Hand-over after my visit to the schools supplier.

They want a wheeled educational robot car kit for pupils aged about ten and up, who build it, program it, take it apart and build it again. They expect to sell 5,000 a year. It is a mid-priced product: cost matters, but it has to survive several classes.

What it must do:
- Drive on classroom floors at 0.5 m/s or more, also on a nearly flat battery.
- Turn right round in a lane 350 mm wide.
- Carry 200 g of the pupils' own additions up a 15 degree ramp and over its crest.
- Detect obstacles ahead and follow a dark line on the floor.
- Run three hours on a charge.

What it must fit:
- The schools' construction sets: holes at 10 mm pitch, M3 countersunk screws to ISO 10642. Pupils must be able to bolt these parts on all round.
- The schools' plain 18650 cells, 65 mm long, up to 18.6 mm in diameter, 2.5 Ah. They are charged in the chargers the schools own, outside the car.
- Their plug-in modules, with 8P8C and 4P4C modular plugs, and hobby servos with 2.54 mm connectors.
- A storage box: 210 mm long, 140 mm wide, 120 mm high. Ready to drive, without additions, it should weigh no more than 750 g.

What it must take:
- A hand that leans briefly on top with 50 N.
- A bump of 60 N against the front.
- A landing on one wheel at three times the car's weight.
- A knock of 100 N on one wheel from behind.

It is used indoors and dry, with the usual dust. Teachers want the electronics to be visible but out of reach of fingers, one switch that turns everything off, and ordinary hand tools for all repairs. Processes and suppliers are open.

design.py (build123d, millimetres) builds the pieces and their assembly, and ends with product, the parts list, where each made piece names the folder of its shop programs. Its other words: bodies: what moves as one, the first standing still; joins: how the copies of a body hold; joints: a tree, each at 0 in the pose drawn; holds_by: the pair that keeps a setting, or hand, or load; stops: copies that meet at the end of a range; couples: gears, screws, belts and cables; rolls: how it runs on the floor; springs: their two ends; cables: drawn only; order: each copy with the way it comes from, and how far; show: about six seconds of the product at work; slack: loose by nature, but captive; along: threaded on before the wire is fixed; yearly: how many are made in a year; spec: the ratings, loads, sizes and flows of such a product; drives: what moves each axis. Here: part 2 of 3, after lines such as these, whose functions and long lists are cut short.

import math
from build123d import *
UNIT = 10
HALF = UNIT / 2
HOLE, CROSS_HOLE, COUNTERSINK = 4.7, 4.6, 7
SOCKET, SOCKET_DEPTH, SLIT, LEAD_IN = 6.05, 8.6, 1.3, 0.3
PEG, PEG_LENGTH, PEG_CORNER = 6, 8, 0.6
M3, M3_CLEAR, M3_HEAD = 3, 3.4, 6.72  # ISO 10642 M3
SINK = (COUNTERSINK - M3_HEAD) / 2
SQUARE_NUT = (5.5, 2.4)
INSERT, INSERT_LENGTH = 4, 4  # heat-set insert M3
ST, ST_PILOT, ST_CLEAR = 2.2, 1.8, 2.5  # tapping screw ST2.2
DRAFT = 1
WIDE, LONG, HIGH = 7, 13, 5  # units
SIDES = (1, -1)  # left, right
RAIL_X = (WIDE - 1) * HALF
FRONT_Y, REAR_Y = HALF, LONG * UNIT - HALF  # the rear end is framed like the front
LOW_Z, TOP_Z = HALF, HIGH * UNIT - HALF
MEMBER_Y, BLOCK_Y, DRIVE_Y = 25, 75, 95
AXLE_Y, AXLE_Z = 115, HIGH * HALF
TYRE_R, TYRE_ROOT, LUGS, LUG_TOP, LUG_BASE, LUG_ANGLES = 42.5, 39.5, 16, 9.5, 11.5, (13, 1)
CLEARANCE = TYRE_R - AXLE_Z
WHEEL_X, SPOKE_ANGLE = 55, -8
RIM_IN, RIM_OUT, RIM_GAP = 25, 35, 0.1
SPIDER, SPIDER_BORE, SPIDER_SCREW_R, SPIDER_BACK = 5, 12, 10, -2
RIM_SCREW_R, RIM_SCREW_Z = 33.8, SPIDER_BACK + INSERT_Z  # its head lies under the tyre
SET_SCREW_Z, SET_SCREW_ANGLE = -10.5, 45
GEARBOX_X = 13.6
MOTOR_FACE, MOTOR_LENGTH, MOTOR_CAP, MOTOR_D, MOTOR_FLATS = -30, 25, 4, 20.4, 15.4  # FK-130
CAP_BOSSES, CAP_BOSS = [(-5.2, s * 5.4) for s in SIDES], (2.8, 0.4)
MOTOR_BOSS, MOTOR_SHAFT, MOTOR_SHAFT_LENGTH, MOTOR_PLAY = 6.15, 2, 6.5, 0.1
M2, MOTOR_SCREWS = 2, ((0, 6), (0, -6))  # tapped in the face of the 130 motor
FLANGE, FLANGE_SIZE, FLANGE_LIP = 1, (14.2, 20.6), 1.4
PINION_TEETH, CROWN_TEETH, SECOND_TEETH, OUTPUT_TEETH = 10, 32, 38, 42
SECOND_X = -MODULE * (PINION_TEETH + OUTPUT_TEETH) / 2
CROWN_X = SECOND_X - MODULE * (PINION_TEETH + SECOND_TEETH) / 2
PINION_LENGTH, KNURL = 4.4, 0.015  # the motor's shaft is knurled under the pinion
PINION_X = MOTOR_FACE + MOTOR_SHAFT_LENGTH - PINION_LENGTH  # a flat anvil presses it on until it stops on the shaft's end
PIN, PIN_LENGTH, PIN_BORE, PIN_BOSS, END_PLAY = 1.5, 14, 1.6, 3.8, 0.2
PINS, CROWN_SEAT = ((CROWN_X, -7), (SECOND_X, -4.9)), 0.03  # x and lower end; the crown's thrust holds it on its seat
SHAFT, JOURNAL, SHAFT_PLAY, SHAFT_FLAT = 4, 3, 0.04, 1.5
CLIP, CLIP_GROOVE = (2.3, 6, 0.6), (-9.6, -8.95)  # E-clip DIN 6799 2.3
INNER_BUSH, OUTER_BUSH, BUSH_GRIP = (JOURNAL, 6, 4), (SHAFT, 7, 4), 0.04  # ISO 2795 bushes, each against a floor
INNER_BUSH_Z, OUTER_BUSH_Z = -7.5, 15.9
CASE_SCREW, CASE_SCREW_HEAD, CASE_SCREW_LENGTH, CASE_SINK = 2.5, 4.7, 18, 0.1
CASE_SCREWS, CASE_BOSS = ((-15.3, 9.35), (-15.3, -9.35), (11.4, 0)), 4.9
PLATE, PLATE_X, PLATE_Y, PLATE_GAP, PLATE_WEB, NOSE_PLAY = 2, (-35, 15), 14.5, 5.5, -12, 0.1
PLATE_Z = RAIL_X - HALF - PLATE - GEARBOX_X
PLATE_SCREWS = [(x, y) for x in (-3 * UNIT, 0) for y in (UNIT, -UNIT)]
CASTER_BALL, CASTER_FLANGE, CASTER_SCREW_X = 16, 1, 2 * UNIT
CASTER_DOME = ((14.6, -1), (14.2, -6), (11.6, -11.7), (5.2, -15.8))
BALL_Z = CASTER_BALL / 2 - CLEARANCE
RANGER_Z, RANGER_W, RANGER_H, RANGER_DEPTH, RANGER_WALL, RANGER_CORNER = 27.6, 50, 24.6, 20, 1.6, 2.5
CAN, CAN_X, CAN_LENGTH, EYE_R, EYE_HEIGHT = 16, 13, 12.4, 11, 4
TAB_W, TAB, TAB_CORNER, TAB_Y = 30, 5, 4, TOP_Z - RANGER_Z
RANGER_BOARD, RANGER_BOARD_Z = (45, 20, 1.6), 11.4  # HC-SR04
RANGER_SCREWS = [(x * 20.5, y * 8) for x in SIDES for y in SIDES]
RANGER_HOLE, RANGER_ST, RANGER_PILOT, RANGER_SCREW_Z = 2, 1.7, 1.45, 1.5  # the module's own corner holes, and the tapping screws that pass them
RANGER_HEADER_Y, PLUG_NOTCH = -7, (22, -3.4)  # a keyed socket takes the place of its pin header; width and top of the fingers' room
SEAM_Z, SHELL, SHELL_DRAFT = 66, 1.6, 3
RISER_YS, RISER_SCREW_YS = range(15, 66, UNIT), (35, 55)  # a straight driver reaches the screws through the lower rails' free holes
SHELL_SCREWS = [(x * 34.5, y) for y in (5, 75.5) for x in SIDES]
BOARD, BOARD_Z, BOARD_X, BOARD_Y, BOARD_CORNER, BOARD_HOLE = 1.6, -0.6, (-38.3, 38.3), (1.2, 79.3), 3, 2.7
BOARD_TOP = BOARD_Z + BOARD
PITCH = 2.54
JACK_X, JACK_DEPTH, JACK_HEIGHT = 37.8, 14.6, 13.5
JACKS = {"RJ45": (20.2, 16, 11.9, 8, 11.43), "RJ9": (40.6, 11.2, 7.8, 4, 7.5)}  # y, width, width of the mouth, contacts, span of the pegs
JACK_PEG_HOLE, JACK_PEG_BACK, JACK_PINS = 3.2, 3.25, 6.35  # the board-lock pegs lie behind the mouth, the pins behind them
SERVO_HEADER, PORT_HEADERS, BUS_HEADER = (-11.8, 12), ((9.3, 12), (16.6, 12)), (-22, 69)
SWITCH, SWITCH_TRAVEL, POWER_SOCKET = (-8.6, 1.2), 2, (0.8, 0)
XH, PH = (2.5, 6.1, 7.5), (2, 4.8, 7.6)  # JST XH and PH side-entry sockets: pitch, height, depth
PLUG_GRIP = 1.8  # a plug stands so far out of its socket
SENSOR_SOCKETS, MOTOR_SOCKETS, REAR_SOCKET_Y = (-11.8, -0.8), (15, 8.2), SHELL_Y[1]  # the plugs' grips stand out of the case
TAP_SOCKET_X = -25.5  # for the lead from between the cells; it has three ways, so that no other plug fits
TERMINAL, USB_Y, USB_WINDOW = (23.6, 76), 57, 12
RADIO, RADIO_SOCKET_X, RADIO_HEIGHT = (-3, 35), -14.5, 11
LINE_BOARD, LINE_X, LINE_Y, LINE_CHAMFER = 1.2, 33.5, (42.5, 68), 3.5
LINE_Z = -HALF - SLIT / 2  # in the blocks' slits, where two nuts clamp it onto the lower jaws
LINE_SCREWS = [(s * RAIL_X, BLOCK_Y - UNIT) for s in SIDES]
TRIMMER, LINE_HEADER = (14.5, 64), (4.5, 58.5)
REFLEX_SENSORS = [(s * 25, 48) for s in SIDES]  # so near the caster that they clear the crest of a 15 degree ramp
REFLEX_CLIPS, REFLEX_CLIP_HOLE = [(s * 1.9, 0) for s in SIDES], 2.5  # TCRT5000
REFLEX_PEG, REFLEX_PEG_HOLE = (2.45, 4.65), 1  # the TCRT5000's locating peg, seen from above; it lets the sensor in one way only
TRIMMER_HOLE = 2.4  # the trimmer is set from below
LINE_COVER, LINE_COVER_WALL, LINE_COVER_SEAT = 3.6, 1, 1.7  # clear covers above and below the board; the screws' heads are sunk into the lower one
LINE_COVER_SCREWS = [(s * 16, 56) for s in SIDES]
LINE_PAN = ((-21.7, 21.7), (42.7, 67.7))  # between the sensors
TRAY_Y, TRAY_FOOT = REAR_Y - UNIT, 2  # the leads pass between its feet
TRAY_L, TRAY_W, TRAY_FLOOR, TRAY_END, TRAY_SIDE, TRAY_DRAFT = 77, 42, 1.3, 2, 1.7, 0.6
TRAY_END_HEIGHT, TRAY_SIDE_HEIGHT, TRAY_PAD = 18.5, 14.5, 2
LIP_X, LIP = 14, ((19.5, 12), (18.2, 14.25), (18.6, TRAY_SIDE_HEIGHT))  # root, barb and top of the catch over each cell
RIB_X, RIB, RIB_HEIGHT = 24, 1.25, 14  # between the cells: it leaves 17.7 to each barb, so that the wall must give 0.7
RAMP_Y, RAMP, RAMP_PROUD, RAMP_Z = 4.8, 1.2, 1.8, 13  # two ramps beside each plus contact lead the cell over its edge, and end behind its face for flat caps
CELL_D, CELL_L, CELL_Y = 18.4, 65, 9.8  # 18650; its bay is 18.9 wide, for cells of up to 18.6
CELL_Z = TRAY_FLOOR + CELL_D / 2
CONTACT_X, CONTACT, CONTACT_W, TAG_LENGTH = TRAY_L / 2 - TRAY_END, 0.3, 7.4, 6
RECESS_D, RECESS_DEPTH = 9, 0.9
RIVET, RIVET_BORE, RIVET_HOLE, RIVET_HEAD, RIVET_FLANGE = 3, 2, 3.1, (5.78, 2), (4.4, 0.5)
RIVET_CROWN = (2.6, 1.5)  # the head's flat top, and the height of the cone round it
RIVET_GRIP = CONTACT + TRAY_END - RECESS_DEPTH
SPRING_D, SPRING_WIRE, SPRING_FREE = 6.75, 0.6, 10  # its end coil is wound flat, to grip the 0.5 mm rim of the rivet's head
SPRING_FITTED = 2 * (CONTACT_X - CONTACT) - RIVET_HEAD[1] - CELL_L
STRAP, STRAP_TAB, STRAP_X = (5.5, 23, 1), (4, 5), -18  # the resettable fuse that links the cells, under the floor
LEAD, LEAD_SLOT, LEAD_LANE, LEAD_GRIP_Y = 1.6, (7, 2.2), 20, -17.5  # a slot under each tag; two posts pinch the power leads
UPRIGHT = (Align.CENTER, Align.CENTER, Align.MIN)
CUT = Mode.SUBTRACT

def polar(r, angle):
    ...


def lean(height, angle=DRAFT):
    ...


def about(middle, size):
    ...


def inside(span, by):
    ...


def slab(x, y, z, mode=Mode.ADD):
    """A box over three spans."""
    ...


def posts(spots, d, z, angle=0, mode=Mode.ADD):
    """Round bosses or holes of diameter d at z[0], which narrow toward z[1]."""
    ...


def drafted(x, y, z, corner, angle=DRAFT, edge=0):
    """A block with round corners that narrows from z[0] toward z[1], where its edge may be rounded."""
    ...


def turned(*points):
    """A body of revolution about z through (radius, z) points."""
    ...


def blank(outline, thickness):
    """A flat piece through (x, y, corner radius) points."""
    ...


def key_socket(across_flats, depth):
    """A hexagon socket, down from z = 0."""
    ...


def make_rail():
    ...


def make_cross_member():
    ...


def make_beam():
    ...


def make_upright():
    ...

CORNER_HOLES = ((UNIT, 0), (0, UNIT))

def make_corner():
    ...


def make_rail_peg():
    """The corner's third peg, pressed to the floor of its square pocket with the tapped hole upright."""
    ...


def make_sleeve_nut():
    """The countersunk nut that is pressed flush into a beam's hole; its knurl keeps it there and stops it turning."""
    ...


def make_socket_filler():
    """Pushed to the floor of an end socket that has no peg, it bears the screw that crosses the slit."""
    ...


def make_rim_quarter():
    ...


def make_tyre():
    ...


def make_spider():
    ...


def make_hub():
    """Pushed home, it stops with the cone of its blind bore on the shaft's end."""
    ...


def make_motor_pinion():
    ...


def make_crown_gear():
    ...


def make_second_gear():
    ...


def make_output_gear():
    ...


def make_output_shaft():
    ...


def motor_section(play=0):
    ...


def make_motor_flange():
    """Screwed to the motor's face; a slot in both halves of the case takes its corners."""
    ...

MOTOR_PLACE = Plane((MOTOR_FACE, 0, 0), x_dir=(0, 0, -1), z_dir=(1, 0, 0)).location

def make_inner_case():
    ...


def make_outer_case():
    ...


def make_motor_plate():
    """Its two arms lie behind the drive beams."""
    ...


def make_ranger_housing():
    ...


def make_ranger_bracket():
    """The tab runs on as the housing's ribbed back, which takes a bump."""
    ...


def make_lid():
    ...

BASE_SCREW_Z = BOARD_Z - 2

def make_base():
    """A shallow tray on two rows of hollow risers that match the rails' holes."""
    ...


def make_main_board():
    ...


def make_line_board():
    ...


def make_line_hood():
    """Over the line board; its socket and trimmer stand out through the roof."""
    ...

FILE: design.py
def make_line_pan():
    """Under the line board; the trimmer is set through a hole in it."""
    floor = LINE_COVER_WALL - LINE_COVER
    with BuildPart() as part:
        add(drafted(*LINE_PAN, (0, -LINE_COVER), 1.5))
        add(drafted(*[inside(span, LINE_COVER_WALL) for span in LINE_PAN], (0, floor), 0.5), mode=CUT)
        posts(LINE_COVER_SCREWS, 6.9, (floor, 0), DRAFT)
        posts(LINE_COVER_SCREWS, 4.9, (-LINE_COVER, -LINE_COVER_SEAT), DRAFT, CUT)
        posts(LINE_COVER_SCREWS, ST_CLEAR, (-LINE_COVER_SEAT, 0), mode=CUT)
        posts([TRIMMER], TRIMMER_HOLE + 1, (-LINE_COVER, 0), mode=CUT)
    return part.part


# ======== Battery tray
def tray_windows():
    """The mould reaches through the floor to form the catches."""
    with BuildPart() as windows:
        with BuildSketch(Plane.YZ):
            Polygon((15.5, 0), (LIP[0][0] + 0.15, 0), LIP[0], LIP[1], align=None)
            mirror(about=Plane.YZ)
        extrude(amount=LIP_X, both=True)
    return windows.part


def cell_ramp():
    """On an end wall that stands at x = 0 and faces -x."""
    with BuildPart() as ramp:
        for z, proud in ((TRAY_FLOOR, RAMP_PROUD + 0.1), (RAMP_Z, RAMP_PROUD), (TRAY_END_HEIGHT - 0.3, -0.1)):
            with BuildSketch(Plane.XY.offset(z)):
                with Locations((0.5, 0)):
                    Rectangle(proud + 0.5, RAMP - 2 * lean(z - TRAY_FLOOR, TRAY_DRAFT), align=(Align.MAX, Align.CENTER))
        loft(ruled=True)
    return ramp.part


def make_tray():
    top, grow, ramp = TRAY_END_HEIGHT, lean(TRAY_END_HEIGHT - CELL_Z, TRAY_DRAFT), cell_ramp()
    with BuildPart() as part:
        with BuildSketch(Plane.YZ) as end:
            Trapezoid(TRAY_W, top, 90 - TRAY_DRAFT, align=(Align.CENTER, Align.MIN))
            fillet(end.vertices().group_by(Axis.Y)[-1], 3.8)
        extrude(amount=TRAY_L / 2, both=True)
        fillet([e for e in part.edges() if abs(e.center().X) > TRAY_L / 2 - 0.1 and e.center().Z > 0.1], 0.8)
        add(drafted(about(0, 2 * (CONTACT_X + grow)), about(0, TRAY_W - 2 * TRAY_SIDE + 0.4), (top, TRAY_FLOOR), 0.6, TRAY_DRAFT), mode=CUT)
        with BuildSketch(Plane.XZ):  # the long sides are cut down, so that fingers get at the cells
            Polygon((-CONTACT_X - grow - 0.1, top + 1), (0.3 - CONTACT_X, TRAY_SIDE_HEIGHT), (0, TRAY_SIDE_HEIGHT), (0, top + 1), align=None)
            mirror(about=Plane.YZ)
        extrude(amount=TRAY_W, both=True, mode=CUT)
        with BuildSketch(Plane.YZ):
            Polygon(*LIP, (LIP[0][0] + 0.5, LIP[2][1]), (LIP[0][0] + 0.5, LIP[0][1]), align=None)
            mirror(about=Plane.YZ)
        extrude(amount=LIP_X, both=True)
        add(tray_windows(), mode=CUT)
        add(drafted(about(0, 2 * RIB_X), about(0, RIB), (TRAY_FLOOR, RIB_HEIGHT), 0.4, TRAY_DRAFT))
        with PolarLocations(0, 2), Locations(*[(CONTACT_X, CELL_Y + s * RAMP_Y) for s in SIDES]):
            add(ramp)
        for x in SIDES:
            for y in SIDES:
                add(drafted(about(x * (CONTACT_X - CONTACT - LEAD_SLOT[0] / 2), LEAD_SLOT[0]), about(y * CELL_Y, LEAD_SLOT[1]), (TRAY_FLOOR, 0), 0.5), mode=CUT)
        posts([(LEAD_LANE + s * (LEAD + 1.15), LEAD_GRIP_Y) for s in SIDES], 2.4, (0, -TRAY_FOOT))
        screws = [(s * RAIL_X, 0) for s in SIDES]
        posts(screws, 9, (-TRAY_FOOT, TRAY_PAD))
        posts([(s * (RAIL_X + 3), y) for s in SIDES for y in (-15, 13.5)], 2.4, (0, -TRAY_FOOT))
        with Locations(*[(x, y, TRAY_PAD) for x, y in screws]):
            CounterSinkHole(M3_CLEAR / 2, COUNTERSINK / 2, TRAY_PAD + TRAY_FOOT, 90)
        for s in SIDES:
            with Locations(Plane((s * TRAY_L / 2, 0, CELL_Z), x_dir=(0, 1, 0), z_dir=(s, 0, 0))):
                with Locations((CELL_Y, 0), (-CELL_Y, 0)):
                    CounterBoreHole(RIVET_HOLE / 2, RECESS_D / 2, RECESS_DEPTH, TRAY_END + 0.5)
            slab((s * TRAY_L / 2, s * (TRAY_L / 2 - RECESS_DEPTH)), about(0, 1.2), (3, 11), CUT)
    return part.part


TAG_EYE, TAG_TAIL = 1.2, 1.7
TAG_OUTLINE = [(x, s * y, r) for s in SIDES for x, y, r in ((TAG_LENGTH + TAG_TAIL, TAG_TAIL, 1.5), (4.5, TAG_TAIL, 1), (2, CONTACT_W / 2, 2), (-CONTACT_W / 2, CONTACT_W / 2, 3))[::s]]
TAG_HOLES = [((0, 0), RIVET_HOLE), ((TAG_LENGTH, 0), TAG_EYE)]


def make_solder_tag():
    """Its lead is soldered on before it is riveted into the tray."""
    with BuildPart() as part:
        add(blank(TAG_OUTLINE, CONTACT))
        for spot, d in TAG_HOLES:
            posts([spot], d, (0, CONTACT), mode=CUT)
    return part.part


RIVET_PROFILE = ((0, RIVET_HEAD[1]), (RIVET_CROWN[0] / 2, RIVET_HEAD[1]), (RIVET_HEAD[0] / 2, RIVET_HEAD[1] - RIVET_CROWN[1]), (RIVET_HEAD[0] / 2, 0), (RIVET / 2, 0))


def make_contact_rivet():
    """Its head is the contact; its hollow end is rolled over outside the tray."""
    end = -RIVET_GRIP - RIVET_FLANGE[1]
    with BuildPart() as part:
        add(turned(*RIVET_PROFILE, (RIVET / 2, -RIVET_GRIP), (RIVET_FLANGE[0] / 2, -RIVET_GRIP), (RIVET_FLANGE[0] / 2, end), (0, end)))
        posts([(0, 0)], RIVET_BORE, (end, -RIVET_GRIP / 2), mode=CUT)
    return part.part


def make_contact_spring():
    return make_bush(SPRING_D - 2 * SPRING_WIRE, SPRING_D, SPRING_FITTED)


# ======== Bought parts; the legs by which they are soldered into the boards are left out
def make_bush(bore, outside, length):
    with BuildPart() as part:
        Cylinder(outside / 2, length, align=UPRIGHT)
        Cylinder(bore / 2, length, align=UPRIGHT, mode=CUT)
    return part.part


def make_insert():
    with BuildPart() as part:
        add(turned((M3 / 2, 0), (INSERT / 2, 0), (INSERT / 2, -INSERT_LENGTH), (M3 / 2, -INSERT_LENGTH)))
    return part.part


def make_countersunk_screw(length):
    """ISO 10642 M3."""
    r = M3 / 2
    with BuildPart() as part:
        add(turned((0, 0), (M3_HEAD / 2, 0), (r, r - M3_HEAD / 2), (r, 0.3 - length), (r - 0.3, -length), (0, -length)))
        key_socket(2, 1.3)
    return part.part


def make_pan_screw(d, length, head, height, point=0.3):
    """ISO 7045, or with a long point a tapping screw."""
    r = d / 2
    with BuildPart() as part:
        add(turned((0, height), (0.3 * head, height), (head / 2, 0.45 * height), (head / 2, 0), (r, 0), (r, point - length), (max(r - point, 0.2), -length), (0, -length)))
        for size in ((d, 0.2 * d), (0.2 * d, d)):
            slab(about(0, size[0]), about(0, size[1]), (0.3 * height, height), CUT)
    return part.part


def make_set_screw():
    """ISO 4026 M3x4."""
    with BuildPart() as part:
        add(turned((0, 0), (M3 / 2, 0), (M3 / 2, -3.65), (1.15, -4), (0, -4)))
        key_socket(1.5, 1.5)
    return part.part


def make_square_nut():
    flats, height = SQUARE_NUT
    with BuildPart() as part:
        Box(flats, flats, height, align=UPRIGHT)
        chamfer(part.edges().group_by(Axis.Z)[-1], 0.25)
        posts([(0, 0)], M3, (0, height), mode=CUT)
    return part.part


def make_case_screw():
    r, head = CASE_SCREW / 2, CASE_SCREW_HEAD / 2
    with BuildPart() as part:
        add(turned((0, 0), (head, 0), (r, r - head), (r, 0.5 - CASE_SCREW_LENGTH), (r - 0.4, -CASE_SCREW_LENGTH), (0, -CASE_SCREW_LENGTH)))
        for size in ((2.5, 0.5), (0.5, 2.5)):
            slab(about(0, size[0]), about(0, size[1]), (0, -0.9), CUT)
    return part.part


def make_clip():
    with BuildPart() as part:
        add(make_bush(*CLIP))
        slab((0, CLIP[1]), about(0, CLIP[0] - 0.2), (0, CLIP[2]), CUT)
    return part.part


def make_gear_pin():
    with BuildPart() as part:
        Cylinder(PIN / 2, PIN_LENGTH, align=UPRIGHT)
        chamfer(part.edges().filter_by(GeomType.CIRCLE), 0.15)
    return part.part


def make_motor():
    with BuildPart() as part:
        extrude(motor_section(), amount=MOTOR_CAP - MOTOR_LENGTH)
        posts([(0, 0)], MOTOR_BOSS, (0, 1.6))
        posts(MOTOR_SCREWS, M2, (0, -2.6), mode=CUT)
        posts([(0, 0)], 13.6, (-2, MOTOR_CAP - MOTOR_LENGTH), mode=CUT)
        posts([(0, 0)], MOTOR_SHAFT + 0.04, (1.6, -2), mode=CUT)
    return part.part


TERMINAL_Y = 7


def make_motor_cap():
    back = -MOTOR_LENGTH
    with BuildPart() as part:
        extrude(motor_section().moved(Pos(0, 0, back)), amount=MOTOR_CAP)
        chamfer(part.edges().group_by(Axis.Z)[0], 0.5)
        posts([(0, 0)], 9, (back, back - 2))
        posts(CAP_BOSSES, CAP_BOSS[0], (back, back - CAP_BOSS[1]))
        posts([(0, 0)], MOTOR_SHAFT + 0.04, (back + MOTOR_CAP, back - 1), mode=CUT)
        for s in SIDES:
            slab(about(-3, 0.4), about(s * TERMINAL_Y, 2), (back, back - 3))
    return part.part


def make_motor_rotor():
    with BuildPart() as part:
        posts([(0, 0)], MOTOR_SHAFT, (-MOTOR_LENGTH - 0.8, MOTOR_SHAFT_LENGTH))
        posts([(0, 0)], MOTOR_SHAFT + KNURL, inside((PINION_X - MOTOR_FACE, PINION_X - MOTOR_FACE + PINION_LENGTH), 0.3))
        posts([(0, 0)], 13, (-2.6, -15))
        posts([(0, 0)], 4, (-15, MOTOR_CAP - MOTOR_LENGTH + 0.2))
    return part.part


def make_caster_cup():
    with BuildPart() as part:
        with BuildSketch(Plane.XZ):
            with BuildLine():
                Spline(*CASTER_DOME)
                Polyline(CASTER_DOME[-1], (0, CASTER_DOME[-1][1]), (0, 0), (CASTER_DOME[0][0], 0), CASTER_DOME[0])
            make_face()
        revolve(axis=Axis.Z)
        with BuildSketch():
            SlotCenterToCenter(2 * CASTER_SCREW_X, 9)
        extrude(amount=-CASTER_FLANGE)
        posts([(s * CASTER_SCREW_X, 0) for s in SIDES], M3_CLEAR, (0, -CASTER_FLANGE), mode=CUT)
        with Locations((0, 0, BALL_Z)):
            Sphere(CASTER_BALL / 2 + 0.05, mode=CUT)
    return part.part


def make_caster_ball():
    with BuildPart() as part:
        Sphere(CASTER_BALL / 2)
    return part.part


def make_cell():
    r = CELL_D / 2
    with BuildPart() as part:
        add(turned((0, 0), (r - 0.4, 0), (r, 0.5), (r, 59.5), (r - 0.3, 60.3), (r, 61.1), (r, 63.3), (r - 0.4, 63.8), (3.3, 63.8), (3.3, CELL_L), (0, CELL_L)))
    return part.part


def make_header(columns, rows):
    """A pin header of 2.54 pitch."""
    with BuildPart() as part:
        slab(about(0, columns * PITCH), about(0, rows * PITCH), (0, 2.5))
        with Locations((0, 0, 5.5)), GridLocations(PITCH, PITCH, columns, rows):
            Box(0.64, 0.64, 6)
    return part.part


def make_ranger_module():
    width, height, thickness = RANGER_BOARD
    front = RANGER_BOARD_Z + thickness
    with BuildPart() as part:
        slab(about(0, width), about(0, height), (RANGER_BOARD_Z, front))
        posts(RANGER_SCREWS, RANGER_HOLE, (RANGER_BOARD_Z, front), mode=CUT)
        add(drafted(about(0, 10), (5.5, 9.3), (front, front + 3.4), 1.8, 0))
        for x in (-13, 0, 13):
            slab(about(x, 4), about(2, 9), (RANGER_BOARD_Z, RANGER_BOARD_Z - 1.6))
    return part.part


CAN_MOUTH, MESH_DEPTH = 12.8, 0.6
CAN_BORE = CAN_MOUTH + 0.8  # the can's rolled rim holds the gauze in


def make_transducer():
    r, mouth, bore, top = CAN / 2, CAN_MOUTH / 2, CAN_BORE / 2, CAN_LENGTH
    with BuildPart() as part:
        add(turned((0, 0), (r, 0), (r, top - 0.4), (r - 0.4, top), (mouth, top), (mouth, top - MESH_DEPTH), (bore, top - MESH_DEPTH), (bore, 3), (1, 3), (1, 6), (3.5, 8), (3.3, 8.2), (0, 6.5)))
    return part.part


def make_transducer_mesh():
    """The black gauze, on the sleeve that lines the can."""
    r, top = CAN_BORE / 2, CAN_LENGTH - MESH_DEPTH
    with BuildPart() as part:
        add(turned((1, 3), (r, 3), (r, top), (0, top), (0, top - 0.2), (r - 0.3, top - 0.2), (r - 0.3, 3.3), (1, 3.3)))
        with BuildSketch(Plane.XY.offset(top)):
            with Locations(*[(x, y) for x in range(-6, 7) for y in range(-6, 7) if math.hypot(x, y) < CAN_MOUTH / 2 - 0.8]):
                Rectangle(0.6, 0.6)
        extrude(amount=-0.2, mode=CUT)
    return part.part


def make_jack(kind):
    """A modular jack, mouth at y = 0 toward -y, latch uppermost."""
    _, width, mouth, _, span = JACKS[kind]
    with BuildPart() as part:
        slab(about(0, width), (0, JACK_DEPTH), (0, JACK_HEIGHT))
        posts([(x, JACK_PEG_BACK) for x in about(0, span)], JACK_PEG_HOLE - 0.1, (0, -3))
        for wide, top in ((mouth, 9), (6.2, 10.8), (4, 12.3)):
            slab(about(0, wide), (0, JACK_DEPTH - 3), (2.2, top), CUT)
    return part.part


def plug_room(ways, series):
    pitch, height, depth = series
    return about(0, (ways - 1) * pitch + 2.8), (0, depth - 2.5), (0.6, height - 0.6)


def make_socket(ways, series):
    """Mouth at y = 0 toward -y; the slot in its roof keys the plug."""
    pitch, height, depth = series
    with BuildPart() as part:
        slab(about(0, (ways - 1) * pitch + 4 + (series == XH)), (0, depth), (0, height))
        slab(*plug_room(ways, series), CUT)
        slab(about(0, 1.5), (0, 3), (1, height), CUT)
    return part.part


def make_plug(ways, series):
    x, y, z = plug_room(ways, series)
    with BuildPart() as part:
        slab(inside(x, -0.02), (-PLUG_GRIP, y[1]), z)
        slab(about(0, 1.5), (-PLUG_GRIP, 3), (z[0], series[1]))
    return part.part


def make_switch():
    with BuildPart() as part:
        slab(about(0, 8.6), (0, 4.4), (0, 5))
        slab(about(0, 4 + SWITCH_TRAVEL), (0.5, 3), (0.6, 4.4), CUT)
        slab(about(0, 3 + SWITCH_TRAVEL), (0, 0.5), (1.2, 4.2), CUT)
    return part.part


def make_switch_slider():
    with BuildPart() as part:
        slab(about(0, 4), (0.55, 2.95), (0.65, 4.35))
        slab(about(0, 2.9), (-3.2, 0.55), (1.25, 4.15))
    return part.part


def make_usb_socket():
    """Micro-B, mouth toward -y."""
    with BuildPart() as part:
        add(drafted(about(0, 7.5), (0, 5), (0, 2.6), 0.3, 0))
        slab(about(0, 6.9), (0, 3.5), (0.3, 2.3), CUT)
        slab(about(0, 5), (0.6, 3.5), (1.3, 1.9))
    return part.part


def make_terminal_block():
    with BuildPart() as part:
        Box(7, 6.4, 7, align=UPRIGHT)
        for x in (-1.75, 1.75):
            posts([(x, 0)], 2.6, (7, 5.5), mode=CUT)
            slab(about(x, 2.2), (0, 3.2), (1, 3.5), CUT)
    return part.part


def make_radio_socket():
    with BuildPart() as part:
        Box(PITCH, 6 * PITCH, RADIO_HEIGHT, align=UPRIGHT)
    return part.part


def make_radio_module():
    with BuildPart() as part:
        Box(27, 15.5, 1, align=UPRIGHT)
        for x, size in ((-3, 6), (5, 7)):
            slab(about(x, size), about(0, size), (1, 2))
        with Locations((2, 0, 1)), GridLocations(1.5, 13, 13, 2):
            Box(0.9, 2, 0.2, align=UPRIGHT)
    return part.part


def make_strap_fuse():
    """A taped body between two nickel tabs."""
    width, length, thickness = STRAP
    with BuildPart() as part:
        slab(about(0, width), about(0, length - 2 * STRAP_TAB[1]), (0, -thickness))
        slab(about(0, STRAP_TAB[0]), about(0, length), (0, -0.15))
    return part.part


def make_reflex_sensor():
    with BuildPart() as part:
        Box(5.8, 10.2, 5, align=UPRIGHT)
        slab(about(0, 5.8), about(0, 1), (5, 7))
        posts([(0, s * 2.4) for s in SIDES], 3, (5, 6.5), 15)
        posts(REFLEX_CLIPS, REFLEX_CLIP_HOLE - 0.5, (0, -2))
        posts([(REFLEX_PEG[0], -REFLEX_PEG[1])], REFLEX_PEG_HOLE - 0.2, (0, -1))
    return part.part


def make_trimmer():
    with BuildPart() as part:
        Box(6.8, 6.8, 4.8, align=UPRIGHT)
        for size in ((2.2, 0.6), (0.6, 2.2)):
            slab(about(0, size[0]), about(0, size[1]), (0, 4.8), CUT)
    return part.part


# ======== Places
X, Y, Z = Vector(1, 0, 0), Vector(0, 1, 0), Vector(0, 0, 1)


def at(x, y, z):
    return Vector(x, y, z + CLEARANCE)


def place(x, y, z, z_dir=Z, x_dir=None):
    return Plane(at(x, y, z), x_dir=x_dir or (Y if abs(z_dir.X) > 0.5 else X), z_dir=z_dir).location


def sunk(x, y, z, way):
    """A head in the countersink of a face that looks along way."""
    return place(x, y, z, way) * Pos(0, 0, -SINK)


def both(x, y, z, way):
    return [sunk(s * x, y, z, way) for s in SIDES]


def corner_place(side, y, z):
    across, along, up = -side * X, Y if y == FRONT_Y else -Y, Z if z == LOW_Z else -Z
    return place(side * RAIL_X, y, z, along, across if along.cross(across).dot(up) > 0 else up)


def meshing(angle, teeth, other_teeth):
    """The angle of a gear that lies toward -x of one turned by angle."""
    return 180 / other_teeth - (angle - 180) * teeth / other_teeth


ENDS = ((FRONT_Y, -Y), (REAR_Y, Y))
CORNERS = [(s, y, z, out) for z in (LOW_Z, TOP_Z) for y, out in ENDS for s in SIDES]
FRAME_TOP, FRAME_BACK = HIGH * UNIT, LONG * UNIT
GEARBOXES = [place(s * GEARBOX_X, AXLE_Y, AXLE_Z, s * X) for s in SIDES]
WHEELS = [place(s * WHEEL_X, AXLE_Y, AXLE_Z, s * X) for s in SIDES]
SPIDERS = [wheel * Pos(0, 0, SPIDER_BACK) * Rot(0, 0, SPOKE_ANGLE) for wheel in WHEELS]
SPOKES = [[wheel * Rot(0, 0, SPOKE_ANGLE + a) for a in range(0, 360, 90)] for wheel in WHEELS]
OUTPUT_ANGLE = SPOKE_ANGLE + SET_SCREW_ANGLE
SECOND_ANGLE = meshing(OUTPUT_ANGLE, OUTPUT_TEETH, PINION_TEETH)
CROWN_ANGLE = meshing(SECOND_ANGLE, SECOND_TEETH, PINION_TEETH)
PINION_ANGLE = meshing(CROWN_ANGLE, CROWN_TEETH, PINION_TEETH)
RADIAL = Plane.YZ.location
RANGER = place(0, 0, RANGER_Z, -Y)
CONTROLLER = place(0, 0, SEAM_Z)
LINE = place(0, 0, LINE_Z)
TRAY = place(0, TRAY_Y, FRAME_TOP + TRAY_FOOT)


def on_board(x, y, turn=0):
    return CONTROLLER * Pos(x, y, BOARD_TOP) * Rot(0, 0, turn)


def on_end_wall(side, y):
    """On the inside of the tray's end wall, at the height of the cells, z pointing in."""
    return TRAY * Plane((side * CONTACT_X, y, CELL_Z), x_dir=Y, z_dir=-side * X).location


def in_socket(x, y, z, way):
    """A square nut on the wall of a beam's socket, drawn against it from -way."""
    return place(x, y, z, way) * Pos(0, 0, -SOCKET / 2)


MINUS_ENDS = [on_end_wall(s, -s * CELL_Y) * Pos(0, 0, CONTACT) for s in SIDES]
PLUS_ENDS = [on_end_wall(-s, -s * CELL_Y) * Pos(0, 0, CONTACT) for s in SIDES]
TAGS = [on_end_wall(s, y) * Rot(0, 0, 90 * s) for s in SIDES for y in (-CELL_Y, CELL_Y)]
TOP_ENTRY = Pos(0, -XH[1] / 2, XH[2]) * Rot(-90, 0, 0)
RANGER_SOCKET = RANGER * Pos(0, RANGER_HEADER_Y, RANGER_BOARD_Z) * Rot(0, 180, 0) * TOP_ENTRY
LINE_SOCKET = LINE * Pos(*LINE_HEADER, LINE_BOARD) * TOP_ENTRY

# The seats of each kind of fastener, by the joint that they close
M3X8 = {
    **{f"{level} {end}": both(RAIL_X - UNIT, y, z, way) for level, z in (("low", LOW_Z), ("top", TOP_Z)) for end, y, way in (("front", 0, -Y), ("rear", FRAME_BACK, Y))},
    **{f"{level} {end} uprights": both(RAIL_X, y, z, way) for level, z in (("low", LOW_Z + UNIT), ("top", TOP_Z - UNIT)) for end, y, way in (("front", 0, -Y), ("rear", FRAME_BACK, Y))},
    "low front rails": both(RAIL_X, FRONT_Y + UNIT, UNIT, Z),
    "low rear rails": both(RAIL_X, REAR_Y - UNIT, UNIT, Z),
    "top front rails": both(RAIL_X, FRONT_Y + UNIT, FRAME_TOP, Z),
    "line board": both(RAIL_X, BLOCK_Y - UNIT, -UNIT, -Z),
}
M3X10 = {f"spider {k}": [spoke * Pos(SPIDER_SCREW_R, 0, SPIDER_BACK + SPIDER - SINK) for spoke in SPOKES[k - 1]] for k in (1, 2)}
M3X12 = {
    "ranger": both(UNIT, -TAB, TOP_Z, -Y),
    "tray": both(RAIL_X, TRAY_Y, FRAME_TOP + TRAY_FOOT + TRAY_PAD, Z),
    **{f"rim {k}": [spoke * Pos(RIM_SCREW_R, 0, RIM_SCREW_Z) * RADIAL for spoke in SPOKES[k - 1]] for k in (1, 2)},
}
M3X16 = {
    "cross member": both(RAIL_X, MEMBER_Y, 0, -Z),
    "blocks": [seat for y in (BLOCK_Y, BLOCK_Y + UNIT) for seat in both(RAIL_X, y, UNIT, Z)],
    "low drive": [seat for y in (DRIVE_Y, DRIVE_Y + UNIT) for seat in both(RAIL_X, y, 0, -Z)],
    "top drive": [seat for y in (DRIVE_Y, DRIVE_Y + UNIT) for seat in both(RAIL_X, y, FRAME_TOP, Z)],
    "controller": [seat for y in RISER_SCREW_YS for seat in both(RAIL_X, y, FRAME_TOP - UNIT, -Z)],
}
SLEEVES = {
    "blocks": both(RAIL_X, BLOCK_Y, -UNIT, -Z),
    "caster": both(CASTER_SCREW_X, MEMBER_Y, 2 * UNIT, Z),
    "ranger": both(UNIT, UNIT, TOP_Z, Y),
    **{f"{level} drive {k}": [sunk(s * RAIL_X, y, AXLE_Z - way.Z * HALF, way) for y in (DRIVE_Y, DRIVE_Y + UNIT)] for k, s in enumerate(SIDES, 1) for level, way in (("low", Z), ("top", -Z))},
}
FILLERS = [
    *[place(s * CASTER_SCREW_X, MEMBER_Y, LOW_Z, Z, s * X) for s in SIDES],
    *[place(s * RAIL_X, AXLE_Y, z, s * X, Y) for s in SIDES for z in (LOW_Z + UNIT, TOP_Z - UNIT)],
]
SQUARE_NUTS = [
    *[in_socket(s * RAIL_X, MEMBER_Y, LOW_Z + UNIT, Z) for s in SIDES],
    *[in_socket(s * RAIL_X, BLOCK_Y + UNIT, -HALF, -Z) for s in SIDES],
    *[place(x, y, LINE_Z + LINE_BOARD) for x, y in LINE_SCREWS],
]


def put(part, places):
    return [where * part for where in places]


def seats(kind):
    return [seat for group in kind.values() for seat in group]


def in_gearboxes(part, *places):
    return [box * where * part for box in GEARBOXES for where in places or [Location()]]


if __name__ == "__main__":
    five, three = make_beam(), make_upright()
    assembly = Compound(children=[
        *put(make_rail(), [place(s * RAIL_X, LONG * HALF, z, Z, Y) for z in (LOW_Z, TOP_Z) for s in SIDES]),  # Rail
        *put(five, [place(0, y, z, out) for z in (LOW_Z, TOP_Z) for y, out in ENDS]),  # Beam
        *put(five, [place(s * RAIL_X, DRIVE_Y, z, s * X) for s in SIDES for z in (LOW_Z + UNIT, TOP_Z - UNIT)]),  # Beam
        *put(three, [place(s * RAIL_X, y, AXLE_Z, out, Z) for y, out in ENDS for s in SIDES]),  # Upright
        place(0, MEMBER_Y, LOW_Z + UNIT) * make_cross_member(),  # Cross member-1
        place(0, MEMBER_Y, LOW_Z) * five,  # Caster spacer-1
        *put(three, [place(s * RAIL_X, BLOCK_Y, -HALF, -Z, Y) for s in SIDES]),  # Sensor block
        *put(make_corner(), [corner_place(s, y, z) for s, y, z, _ in CORNERS]),  # Corner
        *put(make_rail_peg(), [place(s * RAIL_X, y - out.Y * HALF, z, -out, Z) for s, y, z, out in CORNERS]),  # Rail peg
        *put(make_socket_filler(), FILLERS),  # Socket filler
        *put(make_sleeve_nut(), seats(SLEEVES)),  # Sleeve nut
        *put(make_square_nut(), SQUARE_NUTS),  # Square nut
        *put(make_countersunk_screw(8), seats(M3X8)),  # Short screw
        *put(make_countersunk_screw(10), seats(M3X10)),  # Hub screw
        *put(make_countersunk_screw(12), seats(M3X12)),  # Medium screw
        *put(make_countersunk_screw(16), seats(M3X16)),  # Long screw
        place(0, MEMBER_Y, 0) * make_caster_cup(),  # Caster cup-1
        place(0, MEMBER_Y, BALL_Z) * make_caster_ball(),  # Caster ball-1
        *put(make_pan_screw(M3, 16, 5.6, 2.4), [place(s * CASTER_SCREW_X, MEMBER_Y, -CASTER_FLANGE, -Z) for s in SIDES]),  # Caster screw
        *in_gearboxes(make_inner_case()),  # Inner case
        *in_gearboxes(make_outer_case()),  # Outer case
        *in_gearboxes(make_motor_plate(), Pos(0, 0, PLATE_Z)),  # Motor plate
        *in_gearboxes(make_motor(), MOTOR_PLACE),  # Motor
        *in_gearboxes(make_motor_cap(), MOTOR_PLACE),  # Motor cap
        *in_gearboxes(make_motor_rotor(), MOTOR_PLACE),  # Motor rotor
        *in_gearboxes(make_motor_flange(), MOTOR_PLACE),  # Motor flange
        *in_gearboxes(make_pan_screw(M2, 3, 4, 1.6, 0.24), *[MOTOR_PLACE * Pos(x, y, FLANGE) for x, y in MOTOR_SCREWS]),  # Motor screw
        *in_gearboxes(make_motor_pinion(), MOTOR_PLACE * Pos(0, 0, PINION_X - MOTOR_FACE) * Rot(0, 0, PINION_ANGLE)),  # Motor pinion
        *in_gearboxes(make_crown_gear(), Pos(CROWN_X, 0, 0) * Rot(0, 0, CROWN_ANGLE)),  # Crown gear
        *in_gearboxes(make_second_gear(), Pos(SECOND_X, 0, 0) * Rot(0, 0, SECOND_ANGLE)),  # Second gear
        *in_gearboxes(make_output_gear(), Rot(0, 0, OUTPUT_ANGLE)),  # Output gear
        *in_gearboxes(make_output_shaft(), Rot(0, 0, OUTPUT_ANGLE)),  # Output shaft
        *in_gearboxes(make_clip(), Pos(0, 0, CLIP_GROOVE[0])),  # Shaft clip
        *in_gearboxes(make_gear_pin(), *[Pos(x, 0, z) for x, z in PINS]),  # Gear pin
        *in_gearboxes(make_bush(*INNER_BUSH), Pos(0, 0, INNER_BUSH_Z)),  # Inner bush
        *in_gearboxes(make_bush(*OUTER_BUSH), Pos(0, 0, OUTER_BUSH_Z)),  # Outer bush
        *in_gearboxes(make_case_screw(), *[Pos(x, y, PLATE_Z + PLATE - CASE_SINK) for x, y in CASE_SCREWS]),  # Case screw
        *in_gearboxes(make_countersunk_screw(12), *[Pos(x, y, PLATE_Z + PLATE + UNIT - SINK) for x, y in PLATE_SCREWS]),  # Plate screw
        *put(make_hub(), SPIDERS),  # Hub
        *put(make_set_screw(), [hub * Rot(0, 0, SET_SCREW_ANGLE) * Pos(SHAFT_FLAT + 4, 0, SET_SCREW_Z) * RADIAL for hub in SPIDERS]),  # Set screw
        *put(make_spider(), SPIDERS),  # Spider
        *put(make_rim_quarter(), SPOKES[0] + SPOKES[1]),  # Rim quarter

        *put(make_tyre(), [wheel * Rot(0, 0, angle) for wheel, angle in zip(WHEELS, LUG_ANGLES)]),  # Tyre
        *put(make_insert(), [spoke * Pos(RIM_IN - 0.1, 0, RIM_SCREW_Z) * RADIAL for spoke in SPOKES[0] + SPOKES[1]]),  # Insert
        *put(make_insert(), [place(s * RAIL_X, y, FRAME_TOP, -Z) for y in RISER_SCREW_YS for s in SIDES]),  # Insert
        RANGER * make_ranger_housing(),  # Ranger housing-1
        RANGER * make_ranger_bracket(),  # Ranger bracket-1
        RANGER * make_ranger_module(),  # Ranger module-1
        *put(make_transducer(), [RANGER * Pos(s * CAN_X, 0, RANGER_BOARD_Z + RANGER_BOARD[2]) for s in SIDES]),  # Transducer
        *put(make_transducer_mesh(), [RANGER * Pos(s * CAN_X, 0, RANGER_BOARD_Z + RANGER_BOARD[2]) for s in SIDES]),  # Transducer mesh
        *put(make_pan_screw(RANGER_ST, 16, 3.2, 1.4, 1.35), [RANGER * Pos(x, y, RANGER_SCREW_Z) * Rot(180, 0, 0) for x, y in RANGER_SCREWS]),  # Ranger screw
        RANGER_SOCKET * make_socket(4, XH),  # Header socket-1
        RANGER_SOCKET * make_plug(4, XH),  # Header plug-1
        LINE * make_line_board(),  # Line board-1
        LINE * Pos(0, 0, LINE_BOARD) * make_line_hood(),  # Line hood-1
        LINE * make_line_pan(),  # Line pan-1
        LINE_SOCKET * make_socket(4, XH),  # Line socket-1
        LINE_SOCKET * make_plug(4, XH),  # Line plug-1
        LINE * Pos(*TRIMMER, LINE_BOARD) * make_trimmer(),  # Trimmer-1
        *put(make_reflex_sensor(), [LINE * Pos(x, y, 0) * Rot(180, 0, 0) for x, y in REFLEX_SENSORS]),  # Reflex sensor
        CONTROLLER * make_base(),  # Base-1
        CONTROLLER * make_lid(),  # Lid-1
        CONTROLLER * Pos(0, 0, BOARD_Z) * make_main_board(),  # Main board-1
        *put(make_pan_screw(ST, 9.5, 4.2, 1.8, 1.75), [CONTROLLER * Pos(x, y, BASE_SCREW_Z) * Rot(180, 0, 0) for x, y in SHELL_SCREWS]),  # Lid screw
        *put(make_pan_screw(ST, 9.5, 4.2, 1.8, 1.75), [LINE * Pos(x, y, -LINE_COVER_SEAT) * Rot(180, 0, 0) for x, y in LINE_COVER_SCREWS]),  # Lid screw
        *put(make_jack("RJ45"), [on_board(s * JACK_X, JACKS["RJ45"][0], s * 90) for s in SIDES]),  # Wide jack
        *put(make_jack("RJ9"), [on_board(s * JACK_X, JACKS["RJ9"][0], s * 90) for s in SIDES]),  # Narrow jack
        on_board(*SERVO_HEADER) * make_header(6, 3),  # Servo header-1
        *put(make_header(2, 3), [on_board(*spot) for spot in PORT_HEADERS]),  # Port header
        on_board(*BUS_HEADER) * make_header(7, 2),  # Bus header-1
        on_board(*SWITCH) * make_switch(),  # Switch-1
        on_board(SWITCH[0] + SWITCH_TRAVEL / 2, SWITCH[1]) * make_switch_slider(),  # Switch slider-1
        on_board(*POWER_SOCKET) * make_socket(2, XH),  # Power socket-1
        on_board(*POWER_SOCKET) * make_plug(2, XH),  # Power plug-1
        *put(make_socket(2, PH), [on_board(x, REAR_SOCKET_Y, 180) for x in MOTOR_SOCKETS]),  # Motor socket
        *put(make_plug(2, PH), [on_board(x, REAR_SOCKET_Y, 180) for x in MOTOR_SOCKETS]),  # Motor plug
        *put(make_socket(4, PH), [on_board(x, REAR_SOCKET_Y, 180) for x in SENSOR_SOCKETS]),  # Sensor socket
        *put(make_plug(4, PH), [on_board(x, REAR_SOCKET_Y, 180) for x in SENSOR_SOCKETS]),  # Sensor plug
        on_board(TAP_SOCKET_X, REAR_SOCKET_Y, 180) * make_socket(3, PH),  # Tap socket-1
        on_board(TAP_SOCKET_X, REAR_SOCKET_Y, 180) * make_plug(3, PH),  # Tap plug-1
        on_board(BOARD_X[1] + 0.7, USB_Y, 90) * make_usb_socket(),  # USB socket-1
        on_board(*TERMINAL) * make_terminal_block(),  # Terminal block-1
        on_board(RADIO_SOCKET_X, RADIO[1]) * make_radio_socket(),  # Radio socket-1
        on_board(*RADIO) * Pos(0, 0, RADIO_HEIGHT) * make_radio_module(),  # Radio module-1
        TRAY * make_tray(),  # Tray-1
        TRAY * Pos(STRAP_X, 0, 0) * make_strap_fuse(),  # Strap fuse-1
        *put(make_solder_tag(), TAGS),  # Solder tag
        *put(make_contact_rivet(), MINUS_ENDS + PLUS_ENDS),  # Contact rivet
        *put(make_contact_spring(), MINUS_ENDS),  # Contact spring
        *put(make_cell(), [end * Pos(0, 0, SPRING_FITTED) for end in MINUS_ENDS]),  # Cell
    ])


# ======== The product
RED, YELLOW, GREEN, BLUE = "#b5303a plastic", "#efc552 plastic", "#4f8a3f plastic", "#1e429f plastic"
BLACK, WHITE, PLUS = "#232326 plastic", "#f2f0e8 plastic", "#c4202a plastic"
GEAR_MOTOR = "DC motor FK-130 with two M2 face holes and a knurled shaft, 7.4 V 8400 rpm, 0.9 A stalled"
RANGER_UNIT = "ultrasonic ranging module HC-SR04 without its pin header, 5 V 15 mA 40 kHz"
CASTER_UNIT = "ball transfer unit with flange, 16 mm ball"
SWITCH_UNIT = "slide switch SK-12D07, SPDT right-angle, 50 V 0.3 A"


def made(folder, material, finish, **more):
    return {"folder": folder, "material": material, "finish": finish, **more}


def bought(name, material, finish, grams, **more):
    return {"bought": name, "material": material, "finish": finish, "grams": grams, **more}


def tapped(d, pitch, *runs):
    return [{"male": False, "d": d, "pitch": pitch, "from": start, "to": end} for start, end in runs]


def some(piece, *numbers):
    return [f"{piece}-{n}" for n in numbers]


def each(piece, count, k):
    """The k-th set of count copies."""
    return some(piece, *range(count * (k - 1) + 1, count * k + 1))


def fitted(kind, joint):
    """The copies of a fastener that close one joint."""
    piece = next(name for name, table in (("Short screw", M3X8), ("Hub screw", M3X10), ("Medium screw", M3X12), ("Long screw", M3X16), ("Sleeve nut", SLEEVES)) if table is kind)
    first = sum(len(group) for group in list(kind.values())[:list(kind).index(joint)])
    return some(piece, *range(first + 1, first + len(kind[joint]) + 1))


def point(where, *spot):
    return tuple((where * Pos(*spot)).position)


def way_of(where):
    return Plane(where).z_dir


def step(copies, way=None, travel=20, **more):
    copies = [copies] if isinstance(copies, str) else copies
    return {"put": copies, **({"from": tuple(way), "travel": travel} if way else {}), **more}


def fasten(kind, joint):
    return step(fitted(kind, joint), way_of(kind[joint][0]))


def nutted(joint):
    """The sleeve nuts of a joint are pressed into their loose beam."""
    return [step(SLEEVE_BEAMS[joint][0]), fasten(SLEEVES, joint)]


def end_frame(name, n):
    """Cross beam n between its two corners."""
    steps = nutted("ranger") if name == "top front" else [step(f"Beam-{n}")]
    for k, side in zip((2 * n - 1, 2 * n), SIDES):
        steps += [{"group": f"corner {k}", "steps": [step(f"Corner-{k}"), step(f"Rail peg-{k}", -CORNERS[k - 1][3])]}, step(f"@corner {k}", side * X)]
    return [*steps, fasten(M3X8, name)]


def ring(level, n):
    """Two end frames on two rails; n is 1 below and 3 above."""
    return [*end_frame(f"{level} front", n), step(some("Rail", n, n + 1), Y), fasten(M3X8, f"{level} front rails"),
            {"group": f"{level} rear frame", "steps": end_frame(f"{level} rear", n + 1)}, step(f"@{level} rear frame", Y)]


def drive_unit(k, out):
    """Gearmotor and drive beams slide in between the rails as one, and come out the same way."""
    motor = [f"Motor-{k}", f"Motor cap-{k}", f"Motor rotor-{k}"]
    beams = {f"low drive {k}": 2 * k + 1, f"top drive {k}": 2 * k + 2}
    return [
        {"group": f"motor {k}", "steps": [step(motor), step(f"Motor flange-{k}", Y), step(each("Motor screw", 2, k), Y), step(f"Motor pinion-{k}", Y)]},
        {"group": f"output {k}", "steps": [step(f"Output shaft-{k}"), step(f"Output gear-{k}", -out)]},
        {"group": f"outer half {k}", "steps": [step(f"Outer case-{k}"), step(f"Outer bush-{k}", -out, 25)]},
        *[{"group": name, "steps": [*nutted(name), step(f"Socket filler-{filler}", Y)]} for name, filler in beams.items()],
        {"group": f"drive {k}", "steps": [
            step(f"Inner case-{k}"), step([f"Inner bush-{k}", *each("Gear pin", 2, k)], out), step(f"Crown gear-{k}", out), step(f"@motor {k}", out),
            step(f"Second gear-{k}", out), step(f"@output {k}", out, 25), step(f"@outer half {k}", out, 45), step(f"Motor plate-{k}", out, 35),
            step(each("Case screw", 3, k), out, 25), step(f"Shaft clip-{k}", -Y),
            *[step(f"@{name}", out) for name in beams], step(each("Plate screw", 4, k), out)]},
        step(f"@drive {k}", path=[(0, -11.5, 0), tuple(50 * out)]),
    ]


def wheel_unit(k, out):
    steps = [step(f"Spider-{k}")]
    for insert, quarter, screw, seat in zip(each("Insert", 4, k), each("Rim quarter", 4, k), fitted(M3X12, f"rim {k}"), M3X12[f"rim {k}"]):
        steps += [step(copy, way_of(seat)) for copy in (insert, quarter, screw)]
    flat = way_of(SPIDERS[k - 1] * Rot(0, 0, SET_SCREW_ANGLE) * RADIAL)
    return [step(f"Hub-{k}", out), step(f"Set screw-{k}", flat, 8), {"group": f"wheel {k}", "steps": [*steps, step(f"Tyre-{k}", out)]},
            step(f"@wheel {k}", out), fasten(M3X10, f"spider {k}")]


def gear_train(k, side):
    """The joints of one side, from the wheel back to the motor."""
    box = GEARBOXES[k - 1]
    return [{"name": f"{side} {name}", "type": "hinge", "on": "chassis", "moves": f"{side} {name}", "at": point(box, x, 0, 0), "axis": tuple(axis)}
            for name, x, axis in (("wheel", 0, X), ("second gear", SECOND_X, X), ("crown gear", CROWN_X, X), ("rotor", MOTOR_FACE, Y))]


def lead(d, finish, start, start_way, middle, end, end_way):
    """A cable through points on the car; each of the middle ones may name its direction."""
    spots = [(start, start_way), *middle, (end, end_way)]
    return {"d": d, "finish": finish, "through": [["chassis", tuple(at(*spot)), way] for spot, way in spots]}


NAMED_SIDES = ((1, "left", 1), (2, "right", -1))
SLEEVE_BEAMS = {"blocks": some("Sensor block", 1, 2), "caster": some("Cross member", 1, 1), "ranger": some("Beam", 3, 3),
                **{f"{level} drive {k}": some("Beam", n + 2 * k, n + 2 * k) for k in (1, 2) for level, n in (("low", 3), ("top", 4))}}
BOARD_PARTS = [*some("Wide jack", 1, 2), *some("Narrow jack", 1, 2), "Servo header-1", *some("Port header", 1, 2), "Bus header-1", "Power socket-1",
               *some("Motor socket", 1, 2), *some("Sensor socket", 1, 2), "Tap socket-1", "USB socket-1", "Terminal block-1", "Radio socket-1"]
LINE_PARTS = ["Line socket-1", "Trimmer-1", *some("Reflex sensor", 1, 2)]
POWER_Z, REAR_Z = (SEAM_Z + BOARD_TOP + series[1] / 2 for series in (XH, PH))
PLUG_Y, LEAD_Z = REAR_SOCKET_Y + PLUG_GRIP, FRAME_TOP + 3
MOTOR_BACK = AXLE_Y + MOTOR_FACE - MOTOR_LENGTH - 3
SHRINK_Y = (MOTOR_BACK - 2, MOTOR_BACK - 13)
TAG_X, TAG_Z, GAP_Z = CONTACT_X - CONTACT - LEAD / 2, FRAME_TOP + TRAY_FOOT + CELL_Z - TAG_LENGTH, FRAME_TOP + TRAY_FOOT / 2
FORWARD, BACK, UP, DOWN, LEFT = (0, -1, 0), (0, 1, 0), (0, 0, 1), (0, 0, -1), (1, 0, 0)


def tag_lead(finish, side, pole, middle, end, end_way):
    """From the eye of a solder tag down through its slot, and on under the tray's floor."""
    y, drop = TRAY_Y + pole * CELL_Y, TAG_Z - GAP_Z
    bend = [((side * (TAG_X - drop + polar(drop, 45)[0]), y, TAG_Z - polar(drop, 45)[1]), (-side, 0, -1)), ((side * (TAG_X - drop), y, GAP_Z), (-side, 0, 0))]
    return lead(LEAD, finish, (side * TAG_X, y, TAG_Z), DOWN, bend + middle, end, end_way)


def link_lead(pole):
    """From a tag on the right end wall to its tab of the strap fuse."""
    return tag_lead(BLACK, -1, pole, [], (STRAP_X, TRAY_Y + pole * CELL_Y, GAP_Z), LEFT)


def battery_lead(finish, pole):
    """From a tag on the left end wall between the tray's two posts, under the controller, where the pair twists once, and over the front beam to the power plug."""
    aside, lane = pole * 0.9, LEAD_LANE - pole * LEAD / 2
    turn = [((lane, TRAY_Y, GAP_Z), FORWARD)] if pole > 0 else []
    under_tray = [*turn, ((lane, TRAY_Y + LEAD_GRIP_Y, GAP_Z), FORWARD), ((LEAD_LANE - aside, 82, GAP_Z + 1), (0, -1, 0.1)), ((LEAD_LANE, 58, LEAD_Z + 1 + 1.2 * aside), FORWARD),
                  ((18 + aside, 32, LEAD_Z), FORWARD)]
    loop = [((21.5 + aside, 12, LEAD_Z), (0.5, -1, 0)), ((27 + 1.5 * aside, 1.5, LEAD_Z), FORWARD), ((19, -7.5 - aside, LEAD_Z + 0.5), (-1, -0.3, 0.1)),
            ((6.5 - aside / 2, -10 - aside / 2, 59 - aside / 2), (-1, -0.1, 1.1)), ((POWER_SOCKET[0] + 0.5 - 1.2 * pole, -8, 67), (-0.2, 0.7, 1))]
    return tag_lead(finish, 1, pole, under_tray + loop, (POWER_SOCKET[0] - pole * XH[0] / 2, -PLUG_GRIP, POWER_Z), BACK)


def tap_lead():
    """From the strap fuse to the controller, which watches each cell by it; the sleeve holds its resistor."""
    x = STRAP_X + 1.5
    straight = [((x, TRAY_Y - y, GAP_Z - 0.2), FORWARD) for y in (13, 19)]
    rise = [((-21, 88.5, 55), (-1, 0, 1)), ((TAP_SOCKET_X, 91, 62), UP)]
    return [lead(1.1, BLUE, (x, TRAY_Y - CELL_Y + 1.3, GAP_Z + 0.25), FORWARD, straight + rise, (TAP_SOCKET_X, PLUG_Y, REAR_Z), FORWARD),
            lead(2.2, "#55514f plastic", *straight[0], [], *straight[1])]


def behind_controller(x):
    """Under the controller, and up between it and the tray."""
    return [((x, 76, LEAD_Z + 1), BACK), ((x, 91, 62), UP)]


def motor_lead(finish, side, x, pole):
    terminal = (side * (GEARBOX_X + 3), MOTOR_BACK, AXLE_Z + pole * TERMINAL_Y)
    x0, _, z0 = terminal
    if pole > 0:
        rise = [((x0, MOTOR_BACK - 4.5, z0 + 4.5), UP), ((x0, MOTOR_BACK - 3, 44), (0, 0.3, 1))]
    else:
        rise = [((x0, SHRINK_Y[1], z0), FORWARD), ((x0 - side, SHRINK_Y[1] - 7, z0 + 8), UP), ((x0 - side * 3, SHRINK_Y[0], 46), (0, 0.8, 1))]
    return lead(1.2, finish, terminal, FORWARD, rise + behind_controller(x + pole), (x + pole, PLUG_Y, REAR_Z), FORWARD)


def sensor_cable(finish, plug, way, middle, socket_x):
    """Four cores side by side, from a sensor's plug to their plug on the controller."""
    def aside(spot, by):
        return (spot[0] + by, *spot[1:])

    def core(k):
        run = [(aside(spot, k * 1.2), heading) for spot, heading in middle + behind_controller(socket_x)]
        return lead(1.1, finish, aside(plug, k * XH[0]), way, run, (socket_x + k * PH[0], PLUG_Y, REAR_Z), FORWARD)

    return [core(k) for k in (-1.5, -0.5, 0.5, 1.5)]


def shrink_sleeve(side):
    start, end = ((side * (GEARBOX_X + 3), y, AXLE_Z - TERMINAL_Y) for y in SHRINK_Y)
    return lead(4.4, "#55514f plastic", start, FORWARD, [], end, FORWARD)


product = {
    "name": "Two-wheel educational robot car",
    "yearly": 5000,
    "pieces": {
        "Rail": made("rail", "ABS", YELLOW),
        "Cross member": made("cross_member", "ABS", YELLOW),
        "Beam": made("beam", "ABS", RED),
        "Caster spacer": made("beam", "ABS", GREEN),
        "Upright": made("upright", "ABS", RED),
        "Sensor block": made("upright", "ABS", GREEN),
        "Corner": made("corner", "zinc", "zinc", threads=tapped(M3, 0.5, *[((x, y, PEG / 2), (x, y, -PEG / 2)) for x, y in CORNER_HOLES])),
        "Rail peg": made("rail_peg", "cold-heading steel C10C", "zinc steel", threads=tapped(M3, 0.5, ((PEG / 2, 0, HALF), (-PEG / 2, 0, HALF)))),
        "Socket filler": made("socket_filler", "ABS", RED),
        "Sleeve nut": made("sleeve_nut", "cold-heading steel C10C", "nickel"),
        "Inner case": made("inner_case", "ABS", BLUE),
        "Outer case": made("outer_case", "ABS", BLUE),
        "Motor plate": made("motor_plate", "steel DC01", "blackened steel"),
        "Motor flange": made("motor_flange", "galvanised steel DX51D", "zinc steel"),
        "Motor pinion": made("motor_pinion", "brass C360", "brass"),
        "Crown gear": made("crown_gear", "acetal (POM)", WHITE),
        "Second gear": made("second_gear", "acetal (POM)", WHITE),
        "Output gear": made("output_gear", "acetal (POM)", WHITE),
        "Output shaft": made("output_shaft", "stainless steel 420", "stainless steel"),
        "Hub": made("hub", "zinc", "zinc"),
        "Spider": made("spider", "ABS", RED),
        "Rim quarter": made("rim_quarter", "ABS", RED),
        "Tyre": made("tyre", "rubber NR", "black rubber"),
        "Ranger housing": made("ranger_housing", "PC", "clear"),
        "Ranger bracket": made("ranger_bracket", "ABS", "#c2454c plastic"),
        "Base": made("base", "PC", "clear"),
        "Lid": made("lid", "PC", "clear"),
        "Main board": made("main_board", "FR4", "#27508f plastic"),
        "Line board": made("line_board", "FR4", BLACK),
        "Line hood": made("line_hood", "PC", "clear"),
        "Line pan": made("line_pan", "PC", "clear"),
        "Tray": made("tray", "ABS", BLACK),
        "Solder tag": made("solder_tag", "brass C260", "nickel"),
        "Contact rivet": made("contact_rivet", "brass C260", "brass", set=True),
        "Contact spring": made("contact_spring", "spring steel", "nickel"),
        "Short screw": {"bought": "ISO10642 M3x8", "finish": "nickel"},
        "Hub screw": {"bought": "ISO10642 M3x10", "finish": "nickel"},
        "Medium screw": {"bought": "ISO10642 M3x12", "finish": "nickel"},
        "Long screw": {"bought": "ISO10642 M3x16", "finish": "nickel"},
        "Plate screw": {"bought": "ISO10642 M3x12", "finish": "blackened steel"},
        "Caster screw": {"bought": "ISO7045 M3x16"},
        "Motor screw": {"bought": "ISO7045 M2x3"},
        "Shaft clip": {"bought": "DIN6799 2.3"},
        "Set screw": {"bought": "ISO4026 M3x4"},
        "Ranger screw": {"bought": "TAPPING 1.7x16"},
        "Lid screw": {"bought": "TAPPING 2.2x9.5"},
        "Insert": {"bought": "INSERT M3x4"},
        "Gear pin": {"bought": "ISO2338 1.5x14"},
        "Cell": {"bought": "CELL 18650", "finish": "#2f8be6 plastic", "grams": 45},
        "Square nut": bought("square nut M3, 5.5 x 2.4", "steel", "zinc steel", 0.4, threads=tapped(M3, 0.5, ((0, 0, 0), (0, 0, SQUARE_NUT[1])))),
        "Case screw": bought("countersunk thread-forming screw for plastics 2.5 x 18", "steel", "zinc steel", 0.5,
                             threads=[{"male": True, "d": CASE_SCREW, "pitch": -1.1, "from": (0, 0, -1.5), "to": (0, 0, -CASE_SCREW_LENGTH)}]),
        "Inner bush": bought("oil-filled sintered bronze bush 3 x 6 x 4", "sintered bronze", "bronze", 0.6),
        "Outer bush": bought("oil-filled sintered bronze bush 4 x 7 x 4", "sintered bronze", "bronze", 0.7),
        "Motor": bought(GEAR_MOTOR, "steel", "zinc steel", 10, threads=tapped(M2, 0.4, *[((x, y, 0), (x, y, -2)) for x, y in MOTOR_SCREWS])),
        "Motor cap": bought(GEAR_MOTOR, "PA6", "#5f5a52 plastic", 1.5),
        "Motor rotor": bought(GEAR_MOTOR, "steel", "steel", 5.5),
        "Caster cup": bought(CASTER_UNIT, "steel", "zinc steel", 24),
        "Caster ball": bought(CASTER_UNIT, "steel", "steel", 17),
        "Ranger module": bought(RANGER_UNIT, "FR4", "#1c4f9c plastic", 4.5),
        "Transducer": bought(RANGER_UNIT, "aluminium", "aluminium", 1.8),
        "Transducer mesh": bought(RANGER_UNIT, "ABS", BLACK, 0.2),
        "Header socket": bought("JST XH top-entry socket, 4 ways, 3 A", "PA6", BLACK, 0.4),
        "Header plug": bought("JST XH plug, 4 ways, 3 A", "PA6", BLACK, 0.3),
        "Line socket": bought("JST XH top-entry socket, 4 ways, 3 A", "PA6", BLACK, 0.4),
        "Line plug": bought("JST XH plug, 4 ways, 3 A", "PA6", BLACK, 0.3),
        "Strap fuse": bought("resettable PTC strap fuse LR4-260 for battery protection, 15 V, holds 2.6 A", "nickel", "nickel", 0.3),
        "Trimmer": bought("trimmer 6 mm, 10k, set from either side", "PA6", "#1f56b0 plastic", 0.4),
        "Reflex sensor": bought("reflective infrared sensor TCRT5000", "PC", BLACK, 0.3),
        "Wide jack": bought("modular jack RJ45 8P8C", "PBT-GF30", "#1b1b1e plastic", 2.5),
        "Narrow jack": bought("modular jack RJ9 4P4C", "PBT-GF30", "#1b1b1e plastic", 1.6),
        "Servo header": bought("pin header 3 x 6, 2.54 mm", "PA6", "#d9ac35 plastic", 1.2),
        "Port header": bought("pin header 2 x 3, 2.54 mm", "PA6", "#d9ac35 plastic", 0.4),
        "Bus header": bought("pin header 2 x 7, 2.54 mm", "PA6", BLACK, 0.9),
        "Switch": bought(SWITCH_UNIT, "steel", "nickel", 0.5),
        "Switch slider": bought(SWITCH_UNIT, "PA6", BLACK, 0.1),
        "Power socket": bought("JST XH socket, 2 ways, 3 A", "PA6", WHITE, 0.3),
        "Power plug": bought("JST XH plug, 2 ways, 3 A", "PA6", WHITE, 0.2),
